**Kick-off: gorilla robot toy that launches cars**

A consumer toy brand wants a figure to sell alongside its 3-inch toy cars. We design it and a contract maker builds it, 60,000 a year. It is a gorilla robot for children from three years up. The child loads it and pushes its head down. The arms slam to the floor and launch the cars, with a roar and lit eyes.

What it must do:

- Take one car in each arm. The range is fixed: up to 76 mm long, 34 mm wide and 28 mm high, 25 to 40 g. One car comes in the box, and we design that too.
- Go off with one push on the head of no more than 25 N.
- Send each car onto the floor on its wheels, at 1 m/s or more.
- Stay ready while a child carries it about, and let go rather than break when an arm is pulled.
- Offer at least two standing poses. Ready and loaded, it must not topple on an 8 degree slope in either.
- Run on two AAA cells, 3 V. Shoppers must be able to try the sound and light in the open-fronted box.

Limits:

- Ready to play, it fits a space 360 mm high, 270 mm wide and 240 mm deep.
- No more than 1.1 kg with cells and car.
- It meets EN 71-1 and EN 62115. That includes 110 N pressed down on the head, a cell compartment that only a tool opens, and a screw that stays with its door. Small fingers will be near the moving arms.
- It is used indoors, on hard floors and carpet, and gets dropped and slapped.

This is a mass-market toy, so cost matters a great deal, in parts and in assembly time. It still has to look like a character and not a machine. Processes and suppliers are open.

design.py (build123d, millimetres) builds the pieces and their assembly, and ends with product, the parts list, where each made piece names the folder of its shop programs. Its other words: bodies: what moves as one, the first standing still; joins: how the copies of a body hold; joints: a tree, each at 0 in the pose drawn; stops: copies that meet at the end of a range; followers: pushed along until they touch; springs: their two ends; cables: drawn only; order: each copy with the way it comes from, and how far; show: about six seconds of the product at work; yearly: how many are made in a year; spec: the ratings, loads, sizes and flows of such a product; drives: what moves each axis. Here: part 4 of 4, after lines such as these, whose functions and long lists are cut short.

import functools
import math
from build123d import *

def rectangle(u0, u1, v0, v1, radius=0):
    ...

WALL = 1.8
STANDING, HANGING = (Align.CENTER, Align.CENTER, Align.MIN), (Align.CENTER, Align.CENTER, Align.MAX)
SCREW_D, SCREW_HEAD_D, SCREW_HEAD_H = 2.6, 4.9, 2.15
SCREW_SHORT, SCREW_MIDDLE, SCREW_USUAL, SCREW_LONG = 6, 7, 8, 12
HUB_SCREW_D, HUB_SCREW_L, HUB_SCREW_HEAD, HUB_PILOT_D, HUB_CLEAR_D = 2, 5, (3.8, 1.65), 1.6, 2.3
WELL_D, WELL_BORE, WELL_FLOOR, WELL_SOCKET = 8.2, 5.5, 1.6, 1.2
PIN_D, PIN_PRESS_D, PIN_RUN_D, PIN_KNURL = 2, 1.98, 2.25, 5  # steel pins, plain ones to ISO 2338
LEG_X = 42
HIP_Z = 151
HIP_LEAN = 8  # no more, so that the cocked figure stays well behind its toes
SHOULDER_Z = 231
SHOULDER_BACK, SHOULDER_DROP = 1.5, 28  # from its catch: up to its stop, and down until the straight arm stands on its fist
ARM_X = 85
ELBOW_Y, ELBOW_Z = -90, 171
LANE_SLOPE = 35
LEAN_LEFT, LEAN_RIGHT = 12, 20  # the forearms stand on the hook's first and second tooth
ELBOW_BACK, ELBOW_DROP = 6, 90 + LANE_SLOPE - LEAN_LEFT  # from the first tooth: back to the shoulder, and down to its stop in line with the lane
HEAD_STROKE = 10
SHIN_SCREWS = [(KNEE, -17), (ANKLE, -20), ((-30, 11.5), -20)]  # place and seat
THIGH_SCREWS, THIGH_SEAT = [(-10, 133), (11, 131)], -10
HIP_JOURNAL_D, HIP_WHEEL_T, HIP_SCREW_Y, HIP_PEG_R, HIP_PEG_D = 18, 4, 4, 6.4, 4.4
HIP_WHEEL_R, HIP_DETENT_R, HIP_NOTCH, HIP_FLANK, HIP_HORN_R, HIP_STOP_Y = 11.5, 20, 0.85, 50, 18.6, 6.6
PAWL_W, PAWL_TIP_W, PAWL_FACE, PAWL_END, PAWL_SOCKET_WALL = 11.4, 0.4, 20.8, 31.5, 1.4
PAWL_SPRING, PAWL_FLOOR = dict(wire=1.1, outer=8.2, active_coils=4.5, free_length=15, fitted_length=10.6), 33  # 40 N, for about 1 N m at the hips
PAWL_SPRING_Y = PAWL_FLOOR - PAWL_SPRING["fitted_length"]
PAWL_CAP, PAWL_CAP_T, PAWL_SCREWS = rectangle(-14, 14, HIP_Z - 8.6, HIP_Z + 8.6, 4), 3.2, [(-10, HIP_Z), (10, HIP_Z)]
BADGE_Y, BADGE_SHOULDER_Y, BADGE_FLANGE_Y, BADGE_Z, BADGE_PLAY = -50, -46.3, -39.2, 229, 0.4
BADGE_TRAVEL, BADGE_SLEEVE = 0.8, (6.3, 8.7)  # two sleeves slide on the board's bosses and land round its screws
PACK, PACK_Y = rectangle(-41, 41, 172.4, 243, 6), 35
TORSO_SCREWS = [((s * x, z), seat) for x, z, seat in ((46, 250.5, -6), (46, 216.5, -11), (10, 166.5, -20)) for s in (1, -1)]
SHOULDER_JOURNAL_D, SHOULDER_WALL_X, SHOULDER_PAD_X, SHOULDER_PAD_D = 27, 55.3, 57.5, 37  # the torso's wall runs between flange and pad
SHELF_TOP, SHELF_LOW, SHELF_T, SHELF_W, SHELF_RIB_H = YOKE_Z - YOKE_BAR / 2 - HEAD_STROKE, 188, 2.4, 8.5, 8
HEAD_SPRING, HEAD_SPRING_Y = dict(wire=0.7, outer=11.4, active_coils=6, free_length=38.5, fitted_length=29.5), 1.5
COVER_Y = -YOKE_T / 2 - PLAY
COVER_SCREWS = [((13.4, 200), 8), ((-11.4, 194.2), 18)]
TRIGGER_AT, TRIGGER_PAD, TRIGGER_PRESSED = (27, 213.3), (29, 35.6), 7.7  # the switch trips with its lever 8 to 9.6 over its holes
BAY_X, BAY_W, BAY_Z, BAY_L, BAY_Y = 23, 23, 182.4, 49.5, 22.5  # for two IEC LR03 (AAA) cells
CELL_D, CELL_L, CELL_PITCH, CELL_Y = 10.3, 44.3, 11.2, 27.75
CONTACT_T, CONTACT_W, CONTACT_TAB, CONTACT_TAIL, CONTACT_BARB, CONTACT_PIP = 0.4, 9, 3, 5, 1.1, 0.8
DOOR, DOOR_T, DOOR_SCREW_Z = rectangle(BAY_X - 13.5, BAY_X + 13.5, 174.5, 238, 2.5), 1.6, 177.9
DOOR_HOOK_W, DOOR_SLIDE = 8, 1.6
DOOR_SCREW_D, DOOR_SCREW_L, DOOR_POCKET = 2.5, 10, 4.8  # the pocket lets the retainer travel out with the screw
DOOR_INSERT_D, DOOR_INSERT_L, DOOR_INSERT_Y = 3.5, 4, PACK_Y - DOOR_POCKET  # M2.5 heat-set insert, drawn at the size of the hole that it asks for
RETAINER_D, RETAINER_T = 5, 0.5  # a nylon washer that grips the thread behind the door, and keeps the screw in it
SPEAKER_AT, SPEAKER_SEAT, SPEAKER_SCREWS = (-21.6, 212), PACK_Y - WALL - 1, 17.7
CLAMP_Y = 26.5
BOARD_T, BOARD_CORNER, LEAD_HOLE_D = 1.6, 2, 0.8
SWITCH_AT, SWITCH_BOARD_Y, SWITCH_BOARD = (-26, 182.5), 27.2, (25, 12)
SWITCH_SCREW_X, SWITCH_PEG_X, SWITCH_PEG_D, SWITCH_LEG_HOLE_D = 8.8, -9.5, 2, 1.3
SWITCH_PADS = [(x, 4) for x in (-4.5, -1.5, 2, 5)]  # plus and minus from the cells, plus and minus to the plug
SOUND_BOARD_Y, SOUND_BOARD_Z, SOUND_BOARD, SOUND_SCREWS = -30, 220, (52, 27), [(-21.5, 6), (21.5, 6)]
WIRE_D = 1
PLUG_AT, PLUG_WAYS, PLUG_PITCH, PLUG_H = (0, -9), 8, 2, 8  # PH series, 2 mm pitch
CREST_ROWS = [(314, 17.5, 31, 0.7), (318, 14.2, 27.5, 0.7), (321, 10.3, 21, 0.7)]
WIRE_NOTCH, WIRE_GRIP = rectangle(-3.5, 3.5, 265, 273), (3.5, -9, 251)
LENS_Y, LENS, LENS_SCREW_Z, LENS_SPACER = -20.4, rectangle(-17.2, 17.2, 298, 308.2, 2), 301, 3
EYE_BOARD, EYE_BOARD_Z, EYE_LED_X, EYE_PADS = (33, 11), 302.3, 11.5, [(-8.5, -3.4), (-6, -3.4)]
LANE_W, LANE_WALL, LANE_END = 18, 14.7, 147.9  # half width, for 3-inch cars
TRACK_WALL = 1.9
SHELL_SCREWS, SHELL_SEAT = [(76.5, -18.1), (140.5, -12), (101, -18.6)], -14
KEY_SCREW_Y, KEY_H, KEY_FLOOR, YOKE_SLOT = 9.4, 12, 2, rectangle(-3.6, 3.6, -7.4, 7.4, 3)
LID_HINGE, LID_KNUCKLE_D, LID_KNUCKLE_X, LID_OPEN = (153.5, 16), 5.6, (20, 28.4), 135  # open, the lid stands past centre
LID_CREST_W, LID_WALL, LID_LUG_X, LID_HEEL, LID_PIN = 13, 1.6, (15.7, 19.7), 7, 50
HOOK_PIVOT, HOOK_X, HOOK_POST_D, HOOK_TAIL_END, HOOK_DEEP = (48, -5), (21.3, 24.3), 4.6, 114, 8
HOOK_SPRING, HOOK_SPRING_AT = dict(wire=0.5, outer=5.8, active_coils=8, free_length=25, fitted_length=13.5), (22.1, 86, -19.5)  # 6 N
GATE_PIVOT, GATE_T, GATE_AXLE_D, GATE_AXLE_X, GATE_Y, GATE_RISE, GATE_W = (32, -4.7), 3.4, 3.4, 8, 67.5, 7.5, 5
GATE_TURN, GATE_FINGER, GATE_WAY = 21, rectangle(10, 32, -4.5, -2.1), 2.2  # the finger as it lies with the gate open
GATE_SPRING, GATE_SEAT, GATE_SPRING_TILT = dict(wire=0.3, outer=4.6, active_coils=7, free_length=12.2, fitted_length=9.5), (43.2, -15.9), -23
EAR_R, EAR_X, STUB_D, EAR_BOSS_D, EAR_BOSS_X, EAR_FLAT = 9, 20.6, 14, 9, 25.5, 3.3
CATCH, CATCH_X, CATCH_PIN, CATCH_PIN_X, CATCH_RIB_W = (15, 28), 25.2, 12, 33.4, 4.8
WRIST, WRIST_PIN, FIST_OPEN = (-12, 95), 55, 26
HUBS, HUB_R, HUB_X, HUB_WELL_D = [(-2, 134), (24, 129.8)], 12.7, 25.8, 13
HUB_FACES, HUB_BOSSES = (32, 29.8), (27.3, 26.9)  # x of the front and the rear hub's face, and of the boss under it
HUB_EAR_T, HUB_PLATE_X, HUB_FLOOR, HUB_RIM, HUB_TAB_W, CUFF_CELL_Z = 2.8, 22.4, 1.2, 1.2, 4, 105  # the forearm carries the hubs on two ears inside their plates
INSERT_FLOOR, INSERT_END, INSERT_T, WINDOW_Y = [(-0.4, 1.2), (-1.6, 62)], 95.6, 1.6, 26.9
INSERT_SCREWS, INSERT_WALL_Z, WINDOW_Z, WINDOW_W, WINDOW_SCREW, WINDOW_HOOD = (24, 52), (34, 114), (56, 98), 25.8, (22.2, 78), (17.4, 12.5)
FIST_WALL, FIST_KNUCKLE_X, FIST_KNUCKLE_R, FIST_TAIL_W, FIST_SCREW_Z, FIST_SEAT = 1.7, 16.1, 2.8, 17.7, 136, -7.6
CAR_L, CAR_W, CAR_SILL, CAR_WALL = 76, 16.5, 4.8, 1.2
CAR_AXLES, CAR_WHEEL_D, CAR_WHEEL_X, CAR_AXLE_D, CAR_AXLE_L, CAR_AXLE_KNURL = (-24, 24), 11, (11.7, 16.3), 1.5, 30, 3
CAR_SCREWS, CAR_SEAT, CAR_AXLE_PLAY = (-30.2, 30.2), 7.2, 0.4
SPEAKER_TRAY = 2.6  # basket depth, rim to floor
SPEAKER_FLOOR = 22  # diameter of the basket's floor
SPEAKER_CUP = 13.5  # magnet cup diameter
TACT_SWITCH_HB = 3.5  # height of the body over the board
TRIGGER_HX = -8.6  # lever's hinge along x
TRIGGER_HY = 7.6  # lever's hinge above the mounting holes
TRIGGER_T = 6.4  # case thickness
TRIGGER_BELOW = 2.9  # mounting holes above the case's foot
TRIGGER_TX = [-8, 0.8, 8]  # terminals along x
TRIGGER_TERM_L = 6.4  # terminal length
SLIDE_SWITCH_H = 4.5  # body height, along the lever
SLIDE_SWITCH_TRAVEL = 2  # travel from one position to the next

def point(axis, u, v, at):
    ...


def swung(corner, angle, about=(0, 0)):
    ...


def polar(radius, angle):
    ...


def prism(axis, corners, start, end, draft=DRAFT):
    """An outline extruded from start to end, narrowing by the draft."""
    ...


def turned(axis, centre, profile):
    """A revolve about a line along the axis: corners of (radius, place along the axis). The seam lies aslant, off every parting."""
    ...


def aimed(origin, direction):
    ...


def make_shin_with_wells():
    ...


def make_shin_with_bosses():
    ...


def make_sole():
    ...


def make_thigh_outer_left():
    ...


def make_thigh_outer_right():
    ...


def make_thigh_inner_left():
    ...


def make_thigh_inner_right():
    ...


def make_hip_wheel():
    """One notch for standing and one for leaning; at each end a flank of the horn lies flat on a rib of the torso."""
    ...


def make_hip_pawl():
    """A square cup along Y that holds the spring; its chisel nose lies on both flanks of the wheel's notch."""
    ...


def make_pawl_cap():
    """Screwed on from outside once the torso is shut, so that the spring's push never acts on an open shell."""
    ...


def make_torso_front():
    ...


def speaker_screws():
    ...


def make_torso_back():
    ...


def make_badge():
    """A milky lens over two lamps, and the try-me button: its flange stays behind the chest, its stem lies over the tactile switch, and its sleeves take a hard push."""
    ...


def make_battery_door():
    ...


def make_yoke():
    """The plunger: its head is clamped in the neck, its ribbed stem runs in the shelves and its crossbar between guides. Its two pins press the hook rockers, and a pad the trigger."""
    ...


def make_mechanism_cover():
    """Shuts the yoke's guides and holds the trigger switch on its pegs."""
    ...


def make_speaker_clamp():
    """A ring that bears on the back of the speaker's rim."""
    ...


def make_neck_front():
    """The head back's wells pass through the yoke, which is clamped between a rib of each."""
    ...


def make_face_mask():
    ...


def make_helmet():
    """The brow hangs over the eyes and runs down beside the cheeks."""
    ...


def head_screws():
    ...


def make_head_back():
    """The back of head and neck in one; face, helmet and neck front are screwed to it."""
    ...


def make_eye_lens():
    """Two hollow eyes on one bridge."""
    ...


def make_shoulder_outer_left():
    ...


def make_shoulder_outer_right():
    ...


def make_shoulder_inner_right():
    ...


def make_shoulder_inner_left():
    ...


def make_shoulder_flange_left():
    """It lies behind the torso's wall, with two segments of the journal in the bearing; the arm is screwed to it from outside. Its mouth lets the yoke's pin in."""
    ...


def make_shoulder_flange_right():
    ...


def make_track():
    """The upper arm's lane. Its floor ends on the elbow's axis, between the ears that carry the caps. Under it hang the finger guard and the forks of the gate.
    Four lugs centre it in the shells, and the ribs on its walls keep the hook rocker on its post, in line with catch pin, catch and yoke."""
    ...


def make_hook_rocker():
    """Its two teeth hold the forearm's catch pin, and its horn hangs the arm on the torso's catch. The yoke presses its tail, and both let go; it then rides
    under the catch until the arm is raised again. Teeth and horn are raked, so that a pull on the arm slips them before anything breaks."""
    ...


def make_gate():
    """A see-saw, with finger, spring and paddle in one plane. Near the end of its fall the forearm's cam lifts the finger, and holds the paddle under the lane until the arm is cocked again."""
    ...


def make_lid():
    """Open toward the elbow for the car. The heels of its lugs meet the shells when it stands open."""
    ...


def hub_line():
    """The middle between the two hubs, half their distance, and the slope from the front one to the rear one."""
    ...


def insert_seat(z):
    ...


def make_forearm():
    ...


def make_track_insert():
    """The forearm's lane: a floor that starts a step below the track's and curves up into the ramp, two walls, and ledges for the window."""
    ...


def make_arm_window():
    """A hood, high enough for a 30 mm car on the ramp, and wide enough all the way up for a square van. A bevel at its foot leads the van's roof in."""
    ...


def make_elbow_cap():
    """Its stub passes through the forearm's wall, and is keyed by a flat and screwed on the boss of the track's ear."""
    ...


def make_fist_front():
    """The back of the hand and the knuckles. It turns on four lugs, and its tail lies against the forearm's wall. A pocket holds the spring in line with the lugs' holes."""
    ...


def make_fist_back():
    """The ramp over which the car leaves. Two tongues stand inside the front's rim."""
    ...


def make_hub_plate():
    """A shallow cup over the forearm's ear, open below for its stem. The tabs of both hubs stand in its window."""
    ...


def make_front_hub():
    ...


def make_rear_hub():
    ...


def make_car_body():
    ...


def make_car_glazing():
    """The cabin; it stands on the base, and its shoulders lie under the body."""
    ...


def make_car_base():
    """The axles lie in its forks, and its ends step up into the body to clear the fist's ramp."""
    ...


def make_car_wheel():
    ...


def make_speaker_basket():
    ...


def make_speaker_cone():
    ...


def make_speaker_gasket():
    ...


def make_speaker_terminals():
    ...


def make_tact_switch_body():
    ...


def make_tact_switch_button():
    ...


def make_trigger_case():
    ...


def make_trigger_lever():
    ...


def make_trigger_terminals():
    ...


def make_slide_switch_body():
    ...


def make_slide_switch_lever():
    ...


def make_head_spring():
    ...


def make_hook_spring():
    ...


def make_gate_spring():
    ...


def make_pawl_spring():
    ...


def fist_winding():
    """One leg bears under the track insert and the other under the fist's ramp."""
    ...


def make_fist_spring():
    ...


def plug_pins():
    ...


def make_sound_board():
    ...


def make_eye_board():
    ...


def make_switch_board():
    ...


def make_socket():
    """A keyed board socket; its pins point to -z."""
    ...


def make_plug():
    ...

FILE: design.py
def contact(buttons, springs):
    """A cell contact on z = 0: plate, barbed solder tabs through the bay's floor, and a pip or a conical spring for each cell."""
    places, floor = [*buttons, *springs], BAY_Y - CELL_Y
    fitted = BAY_L - CELL_L - 2 * CONTACT_T - CONTACT_PIP
    with BuildPart() as plate:
        add(prism("Z", rectangle(min(places) - CONTACT_W / 2, max(places) + CONTACT_W / 2, floor, CONTACT_W / 2, 0.8), 0, CONTACT_T, 0))
        for x in places:
            add(prism("Z", rectangle(x - CONTACT_TAB / 2, x + CONTACT_TAB / 2, floor - CONTACT_TAIL, floor), 0, CONTACT_T, 0))
            add(prism("Z", rectangle(x - CONTACT_TAB / 2, x + CONTACT_TAB / 2, floor - 1.6, floor), 0, CONTACT_BARB + 0.03, 0))
        for x in buttons:
            with Locations((x, 0, CONTACT_T)):
                Cone(2.4, 1.6, CONTACT_PIP, align=STANDING)
        for x in springs:
            add(turned("Z", (x, 0), [(3, CONTACT_T), (3.5, CONTACT_T), (2, CONTACT_T + fitted + 0.2), (1.5, CONTACT_T + fitted + 0.2)]))
    return plate.part


def make_plus_contact():
    return contact([0], [])


def make_minus_contact():
    return contact([], [0])


def make_bridge_contact():
    return contact([CELL_PITCH / 2], [-CELL_PITCH / 2])


def make_cell():
    with BuildPart() as cell:
        Cylinder(CELL_D / 2, CELL_L - 1.2, align=STANDING)
        chamfer(cell.edges().filter_by(GeomType.CIRCLE), 0.4)
        Cylinder(1.85, CELL_L, align=STANDING)
    return cell.part


def make_screw(length, d=SCREW_D, head=(SCREW_HEAD_D, SCREW_HEAD_H), tip=None):
    """A pan head screw with a cross recess; it bears on z = 0."""
    (wide, high), tip = head, tip or 0.8 * d
    with BuildPart() as screw:
        Cylinder(wide / 2, high, align=STANDING)
        fillet(screw.edges().group_by(Axis.Z)[-1], 0.4 * high)
        with Locations((0, 0, high)):
            Box(wide / 2, 0.6, high, mode=Mode.SUBTRACT)
            Box(0.6, wide / 2, high, mode=Mode.SUBTRACT)
        add(turned("Z", (0, 0), [(0, 0), (d / 2, 0), (d / 2, tip - length), (d / 2 - tip / 2, -length), (0, -length)]))
    return screw.part


def make_ring(outside, bore, length):
    with BuildPart() as ring:
        Cylinder(outside / 2, length, align=HANGING)
        Cylinder(bore / 2, length, align=HANGING, mode=Mode.SUBTRACT)
    return ring.part


def make_pin(length, d=PIN_D, knurls=()):
    """A steel pin, with straight knurls as (start, length). Their crests stand 0.1 proud and bite into the plastic; they are drawn at the pin's diameter"""
    with BuildPart() as pin:
        Cylinder(d / 2, length, align=STANDING)
        chamfer(pin.edges().filter_by(GeomType.CIRCLE), d / 10)
        for start, long in knurls:
            with Locations((0, 0, start)), PolarLocations(d / 2 + 0.03, 12, 15):
                Box(0.12 * d, 0.12 * d, long, rotation=(0, 0, 45), align=STANDING, mode=Mode.SUBTRACT)
    return pin.part


# Where things sit. Copy 1 is the robot's left (+x), copy 2 its right.
SIDES, HANDS = (1, -1), {1: "left", -1: "right"}
RIGHT, BACK, UP = Vector(1, 0, 0), Vector(0, 1, 0), Vector(0, 0, 1)
LEGS = [Pos(s * LEG_X, 0, 0) for s in SIDES]
ARMS = [Location((s * ARM_X, ELBOW_Y, ELBOW_Z), (LANE_SLOPE, 0, 0)) for s in SIDES]
FOREARMS = [Location((s * ARM_X, ELBOW_Y, ELBOW_Z), (lean, 0, 0)) for s, lean in zip(SIDES, (LEAN_LEFT, LEAN_RIGHT))]
FACING = [Location(), Rot(0, 180, 0)]
CAR = ARMS[0] * Pos(0, GATE_Y + CAR_L / 2, 0)
ON_SOUND_BOARD = Location(Plane((0, SOUND_BOARD_Y + BOARD_T, SOUND_BOARD_Z), x_dir=RIGHT, z_dir=-BACK))
ON_EYE_BOARD = Location(Plane((0, LENS_Y + LENS_SPACER + BOARD_T, EYE_BOARD_Z), x_dir=RIGHT, z_dir=-BACK))
ON_SWITCH_BOARD = Location(Plane((SWITCH_AT[0], SWITCH_BOARD_Y - BOARD_T, SWITCH_AT[1]), x_dir=RIGHT, z_dir=BACK))
TACT = ON_SOUND_BOARD * Pos(0, BADGE_Z - SOUND_BOARD_Z, BOARD_T)
SOCKET = ON_SOUND_BOARD * Location((*PLUG_AT, 0), (180, 0, 0))
SLIDE = ON_SWITCH_BOARD * Pos(0, 0, BOARD_T)
TRIGGER = Location(Plane((TRIGGER_AT[0], COVER_Y + TRIGGER_T + 0.1, TRIGGER_AT[1]), x_dir=RIGHT, z_dir=-BACK))
SPEAKER = Location(Plane((SPEAKER_AT[0], SPEAKER_SEAT, SPEAKER_AT[1]), x_dir=UP, z_dir=BACK))
HOOK_PLANE = sum(HOOK_X) / 2
ON_GATE_SEAT = Location((0, *GATE_SEAT), (GATE_SPRING_TILT, 0, 0))
ALONG_HUBS = Rot(hub_line()[2], 0, 0)


def screwed(axis, at, head, way):
    """A screw whose head bears at that place along the axis, driven from that side."""
    return aimed(point(axis, *at, head), point(axis, 0, 0, way))


def spot(place, x, y, z):
    return list((place * Pos(x, y, z)).position)


if __name__ == "__main__":
    short, middle, usual, long = [make_screw(length) for length in (SCREW_SHORT, SCREW_MIDDLE, SCREW_USUAL, SCREW_LONG)]
    hub_screw = make_screw(HUB_SCREW_L, HUB_SCREW_D, HUB_SCREW_HEAD)
    shin_wells, shin_bosses, sole = make_shin_with_wells(), make_shin_with_bosses(), make_sole()
    track, hook, gate, lid, hook_spring, gate_spring = make_track(), make_hook_rocker(), make_gate(), make_lid(), make_hook_spring(), make_gate_spring()
    forearm, insert, window, cap = make_forearm(), make_track_insert(), make_arm_window(), make_elbow_cap()
    fist_front, fist_back, fist_spring, hub_plate = make_fist_front(), make_fist_back(), make_fist_spring(), make_hub_plate()
    lid_pin, catch_pin, wrist_pin = make_pin(LID_PIN), *(make_pin(length, knurls=[(0, PIN_KNURL)]) for length in (CATCH_PIN, WRIST_PIN))
    axle = make_pin(CAR_AXLE_L, CAR_AXLE_D, [(start, CAR_AXLE_KNURL) for start in (0, CAR_AXLE_L - CAR_AXLE_KNURL)])
    front_hub, rear_hub, cell, car_wheel = make_front_hub(), make_rear_hub(), make_cell(), make_car_wheel()
    assembly = Compound(children=[
        *[leg * shin_wells for leg in LEGS],  # Shin with wells
        *[leg * shin_bosses for leg in LEGS],  # Shin with bosses
        *[leg * sole for leg in LEGS],  # Sole
        *[leg * screwed("X", at, seat + WELL_FLOOR, 1) * usual for leg in LEGS for at, seat in SHIN_SCREWS],  # Shin screw
        LEGS[0] * make_thigh_outer_left(),  # Left outer thigh-1
        LEGS[0] * make_thigh_inner_left(),  # Left inner thigh-1
        LEGS[1] * make_thigh_outer_right(),  # Right outer thigh-1
        LEGS[1] * make_thigh_inner_right(),  # Right inner thigh-1
        *[leg * screwed("X", at, s * (THIGH_SEAT + WELL_FLOOR), s) * usual for s, leg in zip(SIDES, LEGS) for at in THIGH_SCREWS],  # Thigh screw
        Pos(0, 0, HIP_Z) * make_hip_wheel(),  # Hip wheel-1
        *[screwed("X", (s * HIP_SCREW_Y, HIP_Z), HIP_WHEEL_T / 2 + WALL, 1) * long for s in SIDES],  # Hip screw
        Pos(0, 0, HIP_Z) * make_hip_pawl(),  # Hip pawl-1
        aimed((0, PAWL_SPRING_Y, HIP_Z), BACK) * make_pawl_spring(),  # Pawl spring-1
        Location() * make_pawl_cap(),  # Pawl cap-1
        *[screwed("Y", at, PAWL_FLOOR + PAWL_CAP_T, 1) * long for at in PAWL_SCREWS],  # Pawl cap screw
        Location() * make_torso_front(),  # Torso front-1
        Location() * make_torso_back(),  # Torso back-1
        *[screwed("Y", at, seat + WELL_FLOOR, 1) * usual for at, seat in TORSO_SCREWS],  # Torso screw
        Location() * make_badge(),  # Chest badge-1
        ON_SOUND_BOARD * make_sound_board(),  # Sound board-1
        *[ON_SOUND_BOARD * screwed("Z", at, 0, -1) * usual for at in SOUND_SCREWS],  # Sound board screw
        TACT * make_tact_switch_body(),  # Try-me switch body-1
        TACT * make_tact_switch_button(),  # Try-me switch button-1
        SOCKET * make_socket(),  # Harness socket-1
        SOCKET * make_plug(),  # Harness plug-1
        ON_SWITCH_BOARD * make_switch_board(),  # Switch board-1
        ON_SWITCH_BOARD * screwed("Z", (SWITCH_SCREW_X, 0), 0, -1) * middle,  # Switch board screw-1
        SLIDE * make_slide_switch_body(),  # Power switch body-1
        SLIDE * make_slide_switch_lever(),  # Power switch lever-1
        TRIGGER * make_trigger_case(),  # Trigger switch case-1
        TRIGGER * make_trigger_terminals(),  # Trigger switch terminals-1
        TRIGGER * make_trigger_lever(),  # Trigger switch lever-1
        SPEAKER * make_speaker_basket(),  # Speaker basket-1
        SPEAKER * make_speaker_cone(),  # Speaker cone-1
        SPEAKER * make_speaker_gasket(),  # Speaker gasket-1
        SPEAKER * make_speaker_terminals(),  # Speaker terminals-1
        Location() * make_speaker_clamp(),  # Speaker clamp-1
        *[screwed("Y", at, CLAMP_Y - WELL_FLOOR, -1) * middle for at in speaker_screws()],  # Speaker screw
        Pos(BAY_X + CELL_PITCH / 2, CELL_Y, BAY_Z) * make_plus_contact(),  # Plus contact-1
        Pos(BAY_X - CELL_PITCH / 2, CELL_Y, BAY_Z) * make_minus_contact(),  # Minus contact-1
        Pos(BAY_X, CELL_Y, BAY_Z + BAY_L) * FACING[1] * make_bridge_contact(),  # Bridge contact-1
        Pos(BAY_X - CELL_PITCH / 2, CELL_Y, BAY_Z + BAY_L - CONTACT_T - CONTACT_PIP - CELL_L) * cell,  # Cell-1
        Pos(BAY_X + CELL_PITCH / 2, CELL_Y, BAY_Z + CONTACT_T + CONTACT_PIP + CELL_L) * FACING[1] * cell,  # Cell-2
        Location() * make_battery_door(),  # Battery door-1
        screwed("Y", (BAY_X, DOOR_SCREW_Z), DOOR_INSERT_Y, 1) * make_ring(DOOR_INSERT_D, DOOR_SCREW_D, DOOR_INSERT_L),  # Door insert-1
        screwed("Y", (BAY_X, DOOR_SCREW_Z), DOOR_INSERT_Y + RETAINER_T, 1) * make_ring(RETAINER_D, DOOR_SCREW_D, RETAINER_T),  # Screw retainer-1
        screwed("Y", (BAY_X, DOOR_SCREW_Z), PACK_Y + DOOR_T, 1) * make_screw(DOOR_SCREW_L, DOOR_SCREW_D, tip=0.3),  # Door screw-1
        Location() * make_yoke(),  # Yoke-1
        Pos(0, HEAD_SPRING_Y, SHELF_LOW) * make_head_spring(),  # Head spring-1
        Location() * make_mechanism_cover(),  # Mechanism cover-1
        *[screwed("Y", at, seat - WELL_FLOOR, -1) * usual for at, seat in COVER_SCREWS],  # Cover screw
        Location() * make_neck_front(),  # Neck front-1
        Location() * make_face_mask(),  # Face-1
        Location() * make_helmet(),  # Helmet-1
        Location() * make_head_back(),  # Head back-1
        *[screwed("Y", at, seat + WELL_FLOOR, 1) * usual for at, seat in head_screws()],  # Head screw
        Location() * make_eye_lens(),  # Eye lens-1
        ON_EYE_BOARD * make_eye_board(),  # Eye board-1
        ON_EYE_BOARD * screwed("Z", (0, LENS_SCREW_Z - EYE_BOARD_Z), 0, -1) * long,  # Eye board screw-1
        ARMS[0] * make_shoulder_inner_left(),  # Left inner shoulder-1
        ARMS[0] * make_shoulder_outer_left(),  # Left outer shoulder-1
        ARMS[1] * make_shoulder_inner_right(),  # Right inner shoulder-1
        ARMS[1] * make_shoulder_outer_right(),  # Right outer shoulder-1
        *[arm * screwed("X", at, s * (SHELL_SEAT + WELL_FLOOR), s) * usual for s, arm in zip(SIDES, ARMS) for at in SHELL_SCREWS],  # Shoulder screw

        Pos(SHOULDER_WALL_X, 0, SHOULDER_Z) * make_shoulder_flange_left(),  # Left shoulder flange-1
        Pos(-SHOULDER_WALL_X, 0, SHOULDER_Z) * make_shoulder_flange_right(),  # Right shoulder flange-1
        *[screwed("X", (t * KEY_SCREW_Y, SHOULDER_Z), s * (SHOULDER_WALL_X + KEY_FLOOR), s) * usual for s in SIDES for t in SIDES],  # Flange screw
        *[arm * track for arm in ARMS],  # Track
        *[arm * Pos(-s * HOOK_PLANE, 0, 0) * hook for s, arm in zip(SIDES, ARMS)],  # Hook rocker
        *[arm * Pos(-s * HOOK_SPRING_AT[0], *HOOK_SPRING_AT[1:]) * hook_spring for s, arm in zip(SIDES, ARMS)],  # Hook spring
        *[arm * gate for arm in ARMS],  # Car gate
        *[arm * ON_GATE_SEAT * gate_spring for arm in ARMS],  # Gate spring
        *[arm * lid for arm in ARMS],  # Shoulder lid
        *[arm * screwed("X", LID_HINGE, -LID_PIN / 2, 1) * lid_pin for arm in ARMS],  # Lid pin
        *[arm * facing * cap for arm in ARMS for facing in FACING],  # Elbow cap
        *[arm * screwed("X", (0, 0), t * (EAR_BOSS_X + WELL_FLOOR), t) * usual for arm in ARMS for t in SIDES],  # Elbow screw
        *[fore * forearm for fore in FOREARMS],  # Forearm
        *[fore * insert for fore in FOREARMS],  # Track insert
        *[fore * screwed("Y", (0, z), insert_seat(z) + WELL_FLOOR, 1) * usual for fore in FOREARMS for z in INSERT_SCREWS],  # Insert screw
        *[fore * window for fore in FOREARMS],  # Arm window
        *[fore * screwed("Y", (t * WINDOW_SCREW[0], WINDOW_SCREW[1]), WINDOW_Y + LID_WALL, 1) * usual for fore in FOREARMS for t in SIDES],  # Window screw
        *[fore * screwed("X", CATCH, -s * CATCH_PIN_X, s) * catch_pin for s, fore in zip(SIDES, FOREARMS)],  # Catch pin
        *[fore * screwed("X", WRIST, -WRIST_PIN / 2, 1) * wrist_pin for fore in FOREARMS],  # Wrist pin
        *[fore * Pos(0, *WRIST) * fist_spring for fore in FOREARMS],  # Fist spring
        *[fore * fist_front for fore in FOREARMS],  # Fist front
        *[fore * fist_back for fore in FOREARMS],  # Fist back
        *[fore * screwed("Y", (0, FIST_SCREW_Z), FIST_SEAT + WELL_FLOOR, 1) * usual for fore in FOREARMS],  # Fist screw
        *[fore * Pos(0, *hub_line()[0]) * ALONG_HUBS * Rot(0, 0, turn) * hub_plate for fore in FOREARMS for turn in (0, 180)],  # Hub plate
        *[fore * Pos(0, *HUBS[0]) * ALONG_HUBS * facing * front_hub for fore in FOREARMS for facing in FACING],  # Front hub
        *[fore * Pos(0, *HUBS[1]) * ALONG_HUBS * facing * rear_hub for fore in FOREARMS for facing in FACING],  # Rear hub
        *[fore * screwed("X", at, t * (x + HUB_FLOOR), t) * hub_screw for fore in FOREARMS for t in SIDES for at, x in zip(HUBS, HUB_BOSSES)],  # Hub screw
        CAR * make_car_body(),  # Car body-1
        CAR * make_car_glazing(),  # Car glazing-1
        CAR * make_car_base(),  # Car base-1
        *[CAR * screwed("Z", (0, y), CAR_SEAT - WELL_FLOOR, -1) * short for y in CAR_SCREWS],  # Car screw
        *[CAR * screwed("X", (y, CAR_WHEEL_D / 2), -CAR_AXLE_L / 2, 1) * axle for y in CAR_AXLES],  # Car axle
        *[CAR * Pos(0, y, CAR_WHEEL_D / 2) * facing * car_wheel for y in CAR_AXLES for facing in FACING],  # Car wheel
    ])


def made(folder, finish, material="ABS", **more):
    return {"folder": folder, "material": material, "finish": finish, **more}


def bought(name, material, finish, grams, **more):
    return {"bought": name, "material": material, "finish": finish, "grams": grams, **more}


def copies(name, *numbers):
    return [f"{name}-{n}" for n in numbers]


def each(*names):
    return [f"{name}-1" for name in names]


def of_side(k, **counts):
    """The copies on the left (1) or right (2) of pieces that come so many to a side."""
    return [f"{name.replace('_', ' ')}-{(k - 1) * count + n + 1}" for name, count in counts.items() for n in range(count)]


BLUE, GREY, DARK, WHITE, ACETAL = "#0a8fd6 plastic", "#8b8f92 plastic", "#66696e plastic", "#e9eaef plastic", "acetal (POM)"
SPEAKER_NAME, TACT_NAME = "small loudspeaker 28 x 5, 8 ohm, 0.5 W", "tactile switch 6 x 6 x 5, surface mount, 1.6 N"
SLIDE_NAME, TRIGGER_NAME = "slide switch SPDT, 8.6 x 4.4, 2 mm travel, lever 5", "subminiature microswitch with lever, 20 x 10, 5 A, solder"
SCREWS = {SCREW_SHORT: ["Car"], SCREW_MIDDLE: ["Switch board", "Speaker"], SCREW_LONG: ["Hip", "Pawl cap", "Eye board"],
          SCREW_USUAL: ["Shin", "Thigh", "Torso", "Sound board", "Cover", "Head", "Shoulder", "Flange", "Elbow", "Insert", "Window", "Fist"]}
PIECES = {
    "Shin with wells": made("shin_with_wells", BLUE), "Shin with bosses": made("shin_with_bosses", BLUE), "Sole": made("sole", BLUE),
    "Left outer thigh": made("thigh_outer_left", BLUE), "Left inner thigh": made("thigh_inner_left", BLUE),
    "Right outer thigh": made("thigh_outer_right", BLUE), "Right inner thigh": made("thigh_inner_right", BLUE),
    "Hip wheel": made("hip_wheel", WHITE, ACETAL), "Hip pawl": made("hip_pawl", WHITE, ACETAL), "Pawl cap": made("pawl_cap", BLUE),
    "Torso front": made("torso_front", BLUE), "Torso back": made("torso_back", BLUE), "Chest badge": made("badge", "#d5d8e6 plastic", "PC"),
    "Battery door": made("battery_door", BLUE), "Speaker clamp": made("speaker_clamp", GREY), "Mechanism cover": made("mechanism_cover", GREY),
    "Yoke": made("yoke", WHITE, ACETAL), "Neck front": made("neck_front", BLUE), "Face": made("face_mask", GREY), "Helmet": made("helmet", BLUE),
    "Head back": made("head_back", BLUE), "Eye lens": made("eye_lens", "#d9780f plastic", "PC"),
    "Left inner shoulder": made("shoulder_inner_left", DARK), "Left outer shoulder": made("shoulder_outer_left", DARK),
    "Right inner shoulder": made("shoulder_inner_right", DARK), "Right outer shoulder": made("shoulder_outer_right", DARK),
    "Left shoulder flange": made("shoulder_flange_left", DARK), "Right shoulder flange": made("shoulder_flange_right", DARK),
    "Track": made("track", DARK), "Shoulder lid": made("lid", "clear", "PC"),
    "Hook rocker": made("hook_rocker", DARK, ACETAL), "Car gate": made("gate", DARK, ACETAL), "Elbow cap": made("elbow_cap", BLUE),
    "Forearm": made("forearm", BLUE), "Track insert": made("track_insert", BLUE), "Arm window": made("arm_window", "clear", "PC"),
    "Fist front": made("fist_front", WHITE), "Fist back": made("fist_back", WHITE), "Hub plate": made("hub_plate", WHITE),
    "Front hub": made("front_hub", GREY), "Rear hub": made("rear_hub", GREY),
    "Car body": made("car_body", "#f0621a paint", "zinc"), "Car glazing": made("car_glazing", "#2c3038 plastic", "PC"),
    "Car base": made("car_base", "black plastic"), "Car wheel": made("car_wheel", "black plastic"),
    **{name: made(folder, "spring steel", "spring steel") for name, folder in (
        ("Head spring", "head_spring"), ("Pawl spring", "pawl_spring"), ("Hook spring", "hook_spring"), ("Gate spring", "gate_spring"))},
    "Fist spring": made("fist_spring", "spring steel", "spring steel", flexible=True),
    "Sound board": made("sound_board", "green", "FR4"), "Eye board": made("eye_board", "green", "FR4"), "Switch board": made("switch_board", "green", "FR4"),
    "Speaker basket": bought(SPEAKER_NAME, "zinc steel", "zinc steel", 5.2), "Speaker cone": bought(SPEAKER_NAME, "paper or polyester film", "black", 0.16, flexible=True),
    "Speaker gasket": bought(SPEAKER_NAME, "grey board", "grey", 0.08), "Speaker terminals": bought(SPEAKER_NAME, "epoxy board with solder pads", "green", 0.03),
    "Try-me switch body": bought(TACT_NAME, "pa6", "black plastic", 0.25), "Try-me switch button": bought(TACT_NAME, "pom", "grey plastic", 0.034),
    "Power switch body": bought(SLIDE_NAME, "zinc steel", "zinc steel", 0.37), "Power switch lever": bought(SLIDE_NAME, "pom", "black plastic", 0.04),
    "Trigger switch case": bought(TRIGGER_NAME, "pbt", "black plastic", 1.3), "Trigger switch terminals": bought(TRIGGER_NAME, "brass", "silver-plated", 0.28),
    "Trigger switch lever": bought(TRIGGER_NAME, "stainless steel 301", "stainless steel", 0.15),
    "Harness socket": bought("PH board socket, 8 ways, 2 mm pitch, keyed, 2 A", "pa6", "white plastic", 0.5),
    "Harness plug": bought("PH crimp plug, 8 ways, 2 mm pitch, keyed, 2 A", "pa6", "white plastic", 0.5),
    "Plus contact": bought("AAA button contact plate with barbed solder tab", "nickel-plated steel", "nickel", 0.4),
    "Minus contact": bought("AAA spring contact plate with barbed solder tab", "nickel-plated steel", "nickel", 0.5, flexible=True),
    "Bridge contact": bought("AAA double contact plate with spring and button", "nickel-plated steel", "nickel", 0.9, flexible=True),
    "Cell": {"bought": "CELL AAA"}, "Door insert": {"bought": f"INSERT M{DOOR_SCREW_D}x{DOOR_INSERT_L}"}, "Hub screw": {"bought": f"TAPPING {HUB_SCREW_D}x{HUB_SCREW_L}"},
    "Door screw": {"bought": f"ISO7045 M{DOOR_SCREW_D}x{DOOR_SCREW_L}"}, "Screw retainer": bought(f"nylon retaining washer for M{DOOR_SCREW_D}, {RETAINER_D} x {RETAINER_T}", "pa6", "white plastic", 0.01),
    "Lid pin": {"bought": f"ISO2338 {PIN_D}x{LID_PIN}"},
    "Car axle": bought(f"axle {CAR_AXLE_D} x {CAR_AXLE_L} for plastic wheels, knurled at both ends", "nickel-plated steel", "nickel", 0.42),
    "Catch pin": bought(f"knurled pin {PIN_D} x {CATCH_PIN} for plastics", "nickel-plated steel", "nickel", 0.3),
    "Wrist pin": bought(f"knurled pin {PIN_D} x {WRIST_PIN} for plastics", "nickel-plated steel", "nickel", 1.35),
    **{f"{use} screw": {"bought": f"TAPPING {SCREW_D}x{length}"} for length, uses in SCREWS.items() for use in uses},
}
DOWN_LANE = list(point("X", *polar(-1, LANE_SLOPE), 0))
HOOK_TURN, TRIGGER_TURN, FIST_LANDS = 8.4, 13, 27.6
CAR_RUN, CAR_BEND, CAR_SWING, CAR_LEAVES = 160, 153, (6, 171), 45  # the car runs straight down both lanes, then swings about this point, over the ramp and onto the floor
CAR_ROOM = LANE_END - TRACK_WALL - GATE_Y - CAR_L
BACKS, DROPS = [[angle + LEAN_LEFT - lean for lean in (LEAN_LEFT, LEAN_RIGHT)] for angle in (-ELBOW_BACK, ELBOW_DROP)]
BODIES = {
    "legs": [],
    "torso": [*each("Torso front", "Torso back", "Pawl spring", "Pawl cap", "Head spring", "Sound board", "Try-me switch body", "Harness socket", "Harness plug", "Switch board", "Switch board screw",
                    "Power switch body", "Trigger switch case", "Trigger switch terminals", "Speaker basket", "Speaker cone", "Speaker gasket", "Speaker terminals", "Speaker clamp",
                    "Plus contact", "Minus contact", "Bridge contact", "Battery door", "Door insert", "Screw retainer", "Door screw", "Mechanism cover"),
              *(copy for k in (1, 2) for copy in of_side(k, Torso_screw=3, Pawl_cap_screw=1, Sound_board_screw=1, Speaker_screw=1, Cell=1, Cover_screw=1))],
    "pawl": ["Hip pawl-1"], "badge": ["Chest badge-1"], "try-me button": ["Try-me switch button-1"], "power lever": ["Power switch lever-1"], "trigger lever": ["Trigger switch lever-1"],
    "head": [*each("Yoke", "Neck front", "Face", "Helmet", "Head back", "Eye lens", "Eye board", "Eye board screw"), *copies("Head screw", 1, 2, 3, 4, 5)],
    "car": [*each("Car body", "Car glazing", "Car base"), *copies("Car screw", 1, 2)],
    "front axle": of_side(1, Car_axle=1, Car_wheel=2), "rear axle": of_side(2, Car_axle=1, Car_wheel=2),
}
JOINTS = [
    {"name": "hips", "type": "hinge", "on": "legs", "moves": "torso", "at": [0, 0, HIP_Z], "axis": [1, 0, 0], "range": [0, HIP_LEAN], "holds_by": ["Hip pawl-1", "Hip wheel-1"]},  # a detent: a hand clicks it over
    {"name": "hip pawl", "type": "slide", "on": "torso", "moves": "pawl", "at": [0, PAWL_END, HIP_Z], "axis": [0, 1, 0], "range": [0, HIP_NOTCH]},
    {"name": "head", "type": "slide", "on": "torso", "moves": "head", "at": [0, 0, SHELF_TOP], "axis": [0, 0, -1], "range": [0, HEAD_STROKE]},
    {"name": "trigger", "type": "hinge", "on": "torso", "moves": "trigger lever", "at": spot(TRIGGER, TRIGGER_HX, TRIGGER_HY, TRIGGER_T / 2), "axis": [0, 1, 0], "range": [0, TRIGGER_TURN]},
    {"name": "badge", "type": "slide", "on": "torso", "moves": "badge", "at": [0, BADGE_FLANGE_Y, BADGE_Z], "axis": [0, 1, 0], "range": [0, BADGE_TRAVEL]},
    {"name": "try me", "type": "slide", "on": "torso", "moves": "try-me button", "at": spot(TACT, 0, 0, TACT_SWITCH_HB), "axis": [0, 1, 0], "range": [0, BADGE_TRAVEL - BADGE_PLAY]},  # its click of 0.25, and the board's give
    {"name": "power", "type": "slide", "on": "torso", "moves": "power lever", "at": spot(SLIDE, 0, 0, SLIDE_SWITCH_H), "axis": [1, 0, 0], "range": [0, SLIDE_SWITCH_TRAVEL]},
]
STOPS = [
    {"joint": "hips", "at": 0, "between": ["Torso front-1", "Hip wheel-1"]}, {"joint": "hips", "at": HIP_LEAN, "between": ["Torso back-1", "Hip wheel-1"]},
    {"joint": "head", "at": 0, "between": ["Yoke-1", "Torso back-1"]}, {"joint": "head", "at": HEAD_STROKE, "between": ["Yoke-1", "Torso back-1"]},
    {"joint": "badge", "at": 0, "between": ["Chest badge-1", "Torso front-1"]}, {"joint": "badge", "at": BADGE_TRAVEL, "between": ["Chest badge-1", "Sound board-1"]},
    {"joint": "car.slide", "at": -CAR_ROOM, "between": ["Car body-1", "Track-1"]},
]
FOLLOWERS = [
    {"joint": "hip pawl", "between": ["Hip pawl-1", "Hip wheel-1"], "toward": -1},
    {"joint": "trigger", "between": ["Trigger switch lever-1", "Yoke-1"], "toward": -1},
    {"joint": "try me", "between": ["Try-me switch button-1", "Chest badge-1"], "toward": -1},
]
SPRINGS = [
    {"copy": "Pawl spring-1", "from": ["torso", [0, PAWL_FLOOR, HIP_Z]], "to": ["pawl", [0, PAWL_SPRING_Y, HIP_Z]]},
    {"copy": "Head spring-1", "from": ["torso", [0, HEAD_SPRING_Y, SHELF_LOW]], "to": ["head", [0, HEAD_SPRING_Y, SHELF_LOW + HEAD_SPRING["fitted_length"]]]},
]
JOINS = [
    *([f"Car wheel-{n}", f"Car axle-{(n + 1) // 2}", "press"] for n in (1, 2, 3, 4)),
    *([f"{pin} pin-{k}", f"Forearm-{k}", "press"] for pin in ("Catch", "Wrist") for k in (1, 2)),
    *([f"{contact} contact-1", "Torso back-1", "press"] for contact in ("Plus", "Minus", "Bridge")),
    ["Try-me switch body-1", "Sound board-1", "solder"], ["Harness socket-1", "Sound board-1", "solder"], ["Power switch body-1", "Switch board-1", "solder"],
    ["Harness plug-1", "Harness socket-1", "press"],
    ["Door insert-1", "Torso back-1", "press"],  # it is pressed in hot, and the plastic flows into its knurl
]
for k, s, arm, fore, back, drop in zip((1, 2), SIDES, ARMS, FOREARMS, BACKS, DROPS):
    hand, (hx, hy, hz) = HANDS[s], HOOK_SPRING_AT
    upper, inner, outer, rocker = f"{hand} upper arm", *each(f"{hand.title()} inner shoulder", f"{hand.title()} outer shoulder"), f"Hook rocker-{k}"
    BODIES |= {upper: [inner, outer, f"{hand.title()} shoulder flange-1", *of_side(k, Shoulder_screw=3, Flange_screw=2, Track=1, Hook_spring=1, Gate_spring=1, Lid_pin=1, Elbow_cap=2, Elbow_screw=2)],
               f"{hand} hook": [rocker], f"{hand} gate": [f"Car gate-{k}"], f"{hand} lid": [f"Shoulder lid-{k}"],
               f"{hand} forearm": of_side(k, Forearm=1, Track_insert=1, Insert_screw=2, Arm_window=1, Window_screw=2, Catch_pin=1, Wrist_pin=1, Fist_spring=1, Hub_plate=2, Front_hub=2, Rear_hub=2, Hub_screw=4),
               f"{hand} fist": of_side(k, Fist_front=1, Fist_back=1, Fist_screw=1)}
    JOINTS += [
        {"name": f"{hand} shoulder", "type": "hinge", "on": "torso", "moves": upper, "at": [s * SHOULDER_PAD_X, 0, SHOULDER_Z], "axis": [1, 0, 0], "range": [-SHOULDER_BACK, SHOULDER_DROP],
         "after": {"head": HEAD_STROKE}, "holds_by": [rocker, "Torso front-1"]},
        {"name": f"{hand} hook", "type": "hinge", "on": upper, "moves": f"{hand} hook", "at": spot(arm, -s * HOOK_PLANE, *HOOK_PIVOT), "axis": [-1, 0, 0], "range": [0, HOOK_TURN]},
        {"name": f"{hand} gate", "type": "hinge", "on": upper, "moves": f"{hand} gate", "at": spot(arm, 0, *GATE_PIVOT), "axis": [-1, 0, 0], "range": [0, GATE_TURN]},
        {"name": f"{hand} lid", "type": "hinge", "on": upper, "moves": f"{hand} lid", "at": spot(arm, 0, *LID_HINGE), "axis": [-1, 0, 0], "range": [0, LID_OPEN], "holds_by": "hand"},
        {"name": f"{hand} elbow", "type": "hinge", "on": upper, "moves": f"{hand} forearm", "at": spot(arm, 0, 0, 0), "axis": [1, 0, 0], "range": [back, drop],
         "after": {"head": HEAD_STROKE}, "holds_by": [rocker, f"Catch pin-{k}"]},
        {"name": f"{hand} wrist", "type": "hinge", "on": f"{hand} forearm", "moves": f"{hand} fist", "at": spot(fore, 0, *WRIST), "axis": [1, 0, 0], "range": [0, FIST_OPEN]}]  # it gives under a knock
    STOPS += [*({"joint": f"{hand} shoulder", "at": at, "between": [inner, "Torso back-1"]} for at in (-SHOULDER_BACK, SHOULDER_DROP)),
              {"joint": f"{hand} elbow", "at": back, "between": [f"Forearm-{k}", outer]}, {"joint": f"{hand} elbow", "at": drop, "between": [f"Forearm-{k}", f"Track-{k}"]},
              *({"joint": f"{hand} wrist", "at": at, "between": [f"Fist front-{k}", f"Forearm-{k}"]} for at in (0, FIST_OPEN)),
              *({"joint": f"{hand} lid", "at": at, "between": [f"Shoulder lid-{k}", outer]} for at in (0, LID_OPEN))]
    FOLLOWERS += [{"joint": f"{hand} hook", "between": [rocker, "Yoke-1", "Torso front-1"], "toward": -1}, {"joint": f"{hand} gate", "between": [f"Car gate-{k}", f"Forearm-{k}"], "toward": -1}]
    on_insert, on_ramp = fist_winding()["ends"]
    SPRINGS += [
        {"copy": f"Hook spring-{k}", "from": [upper, spot(arm, -s * hx, hy, hz)], "to": [f"{hand} hook", spot(arm, -s * hx, hy, hz + HOOK_SPRING["fitted_length"])]},
        {"copy": f"Gate spring-{k}", "from": [upper, spot(arm * ON_GATE_SEAT, 0, 0, 0)], "to": [f"{hand} gate", spot(arm * ON_GATE_SEAT, 0, 0, GATE_SPRING["fitted_length"])]},
        {"copy": f"Fist spring-{k}", "from": [f"{hand} forearm", spot(fore * Pos(0, *WRIST), *on_insert)], "to": [f"{hand} fist", spot(fore * Pos(0, *WRIST), *on_ramp)]}]
SLAMMED = {"head": HEAD_STROKE, "left shoulder": FIST_LANDS, "left elbow": ELBOW_DROP}
JOINTS += [
    {"name": "car", "type": "turn-slide", "on": "left upper arm", "moves": "car", "at": spot(CAR, 0, *CAR_SWING), "axis": DOWN_LANE, "about": [-1, 0, 0], "lifts_off": True, "comes_out": True,
     "range": {"slide": [-CAR_ROOM, CAR_RUN], "turn": [0, LANE_SLOPE + FIST_LANDS]}, "holds_by": "load", "after": SLAMMED | {"car.slide": CAR_BEND}},
    *({"name": f"{end} axle", "type": "hinge", "on": "car", "moves": f"{end} axle", "at": spot(CAR, 0, y, CAR_WHEEL_D / 2), "axis": [1, 0, 0]} for end, y in zip(("front", "rear"), CAR_AXLES)),
]


def put(names, way=None, travel=20, place=Location()):
    """A step of assembly; the way that it comes from is given in the coordinates of a place."""
    step = {"put": [names] if isinstance(names, str) else names}
    return step | {"from": list((Location(place.position).inverse() * place * Pos(*way)).position), "travel": travel} if way else step


def group(name, *steps):
    return {"group": name, "steps": list(steps)}


def arm_steps(k, s, arm, fore):
    """The arm is built up on the closed torso. The first one is swung down, out of the driver's way, while the second gets its inner cap."""
    hand, out = HANDS[s].title(), (s, 0, 0)
    one_of = lambda name: f"{name}-{k}"
    at_end = lambda name, t, count=1: [f"{name}-{(2 * k - 1 - (t > 0)) * count + n + 1}" for n in range(count)]
    fist = group(f"{hand} fist", *(put(one_of(f"Fist {name}"), BACK if n else None, 40, fore) for n, name in enumerate(("front", "spring", "back", "screw"))))
    forearm = group(f"{hand} forearm", put(one_of("Forearm")), put(f"@{hand} fist", BACK, 60, fore), put(one_of("Wrist pin"), -RIGHT, 60),  # the insert winds the fist's spring as it goes in
                    put(one_of("Track insert"), BACK, 50, fore), put(of_side(k, Insert_screw=2), BACK, 50, fore), put(one_of("Arm window"), BACK, 20, fore), put(of_side(k, Window_screw=2), BACK, 20, fore),
                    *(step for t in SIDES for step in (put(at_end("Hub plate", t), (t, 0, 0)), put(at_end("Front hub", t) + at_end("Rear hub", t), (t, 0, 0)), put(at_end("Hub screw", t, 2), (t, 0, 0)))))
    over_the_gate = {"put": ["@car"], "path": [list(point("X", *swung(move, LANE_SLOPE), 0)) for move in ((0, GATE_RISE - 2), (-160, 0))]}  # the packer lays it in under the open lid
    track = group(f"{hand} track", put(one_of("Track")), put(one_of("Car gate"), -UP, 20, arm))
    return [fist, forearm, track, put(f"{hand} inner shoulder-1", out, 30), put(of_side(k, Flange_screw=2), out, 40), put(one_of("Hook spring"), out, 40), put(one_of("Hook rocker"), out, 40),
            put(one_of("Gate spring"), out, 30), put(f"@{hand} track", out, 60), put(one_of("Lid pin"), out, 55), put(one_of("Shoulder lid"), out, 60), put(f"{hand} outer shoulder-1", out, 50),
            put(of_side(k, Shoulder_screw=3), out, 45), *[over_the_gate] * (s > 0), put(f"@{hand} forearm", -BACK, 60, fore),
            *(put(at_end(name, t), (t, 0, 0)) for t in SIDES for name in ("Elbow cap", "Elbow screw")), put(one_of("Catch pin"), (-s, 0, 0))]


def shin_steps(k):
    return [put(f"Sole-{k}", RIGHT, 50), put(f"Shin with wells-{k}", RIGHT, 45), put(of_side(k, Shin_screw=3), RIGHT, 60)]


FRONT_STANDS_OFF = 55  # while the harness is plugged in; no arm is on yet, and the leads are long enough
ORDER = [
    put("Right inner thigh-1"), put("Right outer thigh-1", -RIGHT, 30), put(of_side(2, Thigh_screw=2), -RIGHT, 45), put("Shin with bosses-2", -RIGHT, 30), *shin_steps(2), put("Hip wheel-1", RIGHT),
    group("left inner leg", put("Left inner thigh-1"), put("Shin with bosses-1", -RIGHT, 30)), put("@left inner leg", RIGHT, 60), put(copies("Hip screw", 1, 2), RIGHT, 60),
    put("Left outer thigh-1", RIGHT, 30), put(of_side(1, Thigh_screw=2), RIGHT, 45), *shin_steps(1),
    group("switch board", put("Switch board-1"), put(each("Power switch body", "Power switch lever"), BACK)),
    group("back", put("Torso back-1"), put("Door insert-1", BACK), put(each("Plus contact", "Minus contact", "Bridge contact"), BACK, 25),
          put(each("Speaker basket", "Speaker cone", "Speaker gasket", "Speaker terminals"), -BACK, 45), put("Speaker clamp-1", -BACK, 45), put(copies("Speaker screw", 1, 2), -BACK, 45),
          put("@switch board", -BACK, 45), put("Switch board screw-1", -BACK, 45), put(each("Trigger switch case", "Trigger switch terminals", "Trigger switch lever"), -BACK, 30),
          put(each("Left shoulder flange", "Right shoulder flange"), -BACK, 40)),
    put("@back", BACK, 60),
    group("face", put("Face-1"), put("Eye lens-1", BACK, 45), put("Eye board-1", BACK, 45), put("Eye board screw-1", BACK, 45)),
    group("head", put("Head back-1"), put("Yoke-1", -BACK), put("Neck front-1", -BACK, 40), put("@face", -BACK, 40), {"put": ["Helmet-1"], "path": [[0, -8, 0], [0, 0, 30]]},
          put(copies("Head screw", 1, 2, 3, 4, 5), BACK, 50), put("Head spring-1", -UP, 40)),
    put("@head", -BACK, 60), put("Mechanism cover-1", -BACK, 40), put(copies("Cover screw", 1, 2), -BACK, 45),
    group("sound board", put("Sound board-1"), put(each("Try-me switch body", "Try-me switch button"), -BACK), put("Harness socket-1", BACK)),
    group("front", put("Torso front-1"), put("Chest badge-1", BACK, 55), put("@sound board", BACK, 45), put(copies("Sound board screw", 1, 2), BACK, 45), put("Harness plug-1", BACK, 30)),
    put("@front", -BACK, FRONT_STANDS_OFF), put(copies("Torso screw", 1, 2, 3, 4, 5, 6), BACK, 70),
    put("Hip pawl-1", BACK, 30), put("Pawl spring-1", BACK, 30), put("Pawl cap-1", BACK), put(copies("Pawl cap screw", 1, 2), BACK),
    *(group(f"{end} axle", put(f"Car axle-{k}"), *(put(f"Car wheel-{2 * k - (t > 0)}", (t, 0, 0)) for t in SIDES)) for k, end in ((1, "front"), (2, "rear"))),
    group("car", put("Car base-1"), put(["@front axle"], UP, 15, CAR), put(["@rear axle"], UP, 15, CAR), put("Car glazing-1", UP, 25, CAR), put("Car body-1", UP, 25, CAR), put(copies("Car screw", 1, 2), -UP, 15, CAR)),
    *(step for k, s, arm, fore in zip((1, 2), SIDES, ARMS, FOREARMS) for step in arm_steps(k, s, arm, fore)),
    put(copies("Cell", 1, 2), BACK), put("Screw retainer-1", BACK), {"put": ["Battery door-1"], "path": [[0, 0, -DOOR_SLIDE], [0, 20, 0]]}, put("Door screw-1", BACK),
]


def wire(colour, *way):
    """A 26 AWG lead through (place, direction) on the torso, or (place, direction, body)."""
    return {"d": WIRE_D, "finish": f"{colour} plastic", "through": [[body[0] if body else "torso", list(at), list(Vector(heading).normalized())] for at, heading, *body in way]}


# One rail: 3 V from two AAA cells, 0.42 A at most, through the 0.5 A fuse and the power switch on the switch board to pins 1 and 2 of the sound board's plug.
# Pins 3 and 4 are the two sides of the voice chip's speaker bridge, 5 and 6 read the trigger switch, 7 and 8 light the eye board. The try-me switch and the badge's lamps sit on the board.
# Each pair to the plug is 100 mm long or more, and its slack lies in a loop behind the chest.
PLUG = [spot(SOCKET, x - PLUG_AT[0], 0, PLUG_H) for x, _ in plug_pins()]
PADS = [spot(ON_SWITCH_BOARD, *at, 0) for at in SWITCH_PADS]
CABLES = []
for k, (s, colour) in enumerate(zip(SIDES, ("red", "black"))):
    tab = (BAY_X + s * CELL_PITCH / 2, BAY_Y - CONTACT_TAIL, BAY_Z + CONTACT_T / 2)
    speaker = spot(SPEAKER, s * SPEAKER_CUP * 0.1, -(SPEAKER_FLOOR + SPEAKER_CUP) / 4, -SPEAKER_TRAY - 1.3)
    trigger = spot(TRIGGER, TRIGGER_TX[k], -TRIGGER_BELOW - TRIGGER_TERM_L, TRIGGER_T / 2)
    CABLES += [
        wire(colour, (tab, -BACK), ((8, 11 - s, 177), -RIGHT), ((-18, 11 - s, 177), -RIGHT), (PADS[k], BACK)),
        wire(colour, (PADS[2 + k], -BACK), ((-22 - s, 4, 194), -BACK), ((-24 - s, -12, 187), -UP), ((-14, -16, 177 - s), RIGHT), ((-5 + s, -14, 190), UP), (PLUG[k], -BACK)),
        wire("yellow", (PLUG[2 + k], BACK), ((-2 - s, -11, 220), UP), ((-16, -14, 229 - s), -RIGHT), ((-30 + s, -16, 218), -UP), ((-27, -6, 207 + s), BACK), ((-30, 12, 212 + s), BACK), (speaker, BACK)),
        wire("green", (PLUG[4 + k], BACK), ((2 - s, -11, 200), -UP), ((4 - s, -19, 184), -UP), ((16, -18, 176 - s), RIGHT), ((29 + s, -14, 183), UP), ((26 - 3 * s, -3, 195), (0, 1, 1)), (trigger, UP)),
        wire(colour, (PLUG[6 + k], BACK), ((12 - s, -14, 203), (1, 0, -1)), ((22, -17, 197 - s), RIGHT), ((31 + s, -15, 210), UP), ((19, -12, 226 + s), (-1, 0, 0.3)),
             ((-s * WIRE_GRIP[0], *WIRE_GRIP[1:]), UP, "head"), ((-3.5 * s, -6, 259.5), (0, 0.6, 1), "head"), ((-2 * s, -0.5, 264.8), (0, 1, 0.6), "head"),
             ((-1.5 * s, 3.5, 270.5), UP, "head"), ((-5 - s, -3, 290), (0, -0.5, 1), "head"), (spot(ON_EYE_BOARD, *EYE_PADS[k], 0), -BACK, "head"))]

LOADS = [{"on": "Helmet-1", "newtons": 110, "way": [0, 0, -1], "at": [0, 0, CREST_ROWS[-1][0]]}]  # the compression test of EN 71-1

product = {
    "name": "Gorilla robot toy that launches cars", "yearly": 60000,
    "pieces": PIECES, "bodies": BODIES, "joins": JOINS, "joints": JOINTS, "stops": STOPS, "followers": FOLLOWERS,
    "drives": [],  # it has no motor: a hand, springs and weight move it
    "springs": SPRINGS, "cables": CABLES, "order": ORDER,
    "show": [{"move": {"left lid": LID_OPEN, "right lid": LID_OPEN, "left wrist": FIST_OPEN, "right wrist": FIST_OPEN, "hips": HIP_LEAN}, "seconds": 1.2},
             {"move": {"left lid": 0, "right lid": 0, "left wrist": 0, "right wrist": 0, "hips": 0}, "seconds": 1}, {"move": {"head": HEAD_STROKE}, "seconds": 0.6}, {"light": True, "seconds": 0.3},
             {"move": {"left shoulder": FIST_LANDS, "right shoulder": FIST_LANDS, "left elbow": DROPS[0], "right elbow": DROPS[1]}, "seconds": 1.2},
             {"move": {"car.slide": CAR_BEND}, "seconds": 0.8, "steady": True}, {"move": {"car.turn": CAR_LEAVES}, "seconds": 0.5, "steady": True},
             {"move": {"car.slide": CAR_RUN, "car.turn": LANE_SLOPE + FIST_LANDS}, "seconds": 0.3, "steady": True}, {"move": {"head": 0}, "seconds": 0.4}],
    "spec": {"size": [240, None, 320], "grams": 890, "volts": 3,
             "loads": LOADS},
}
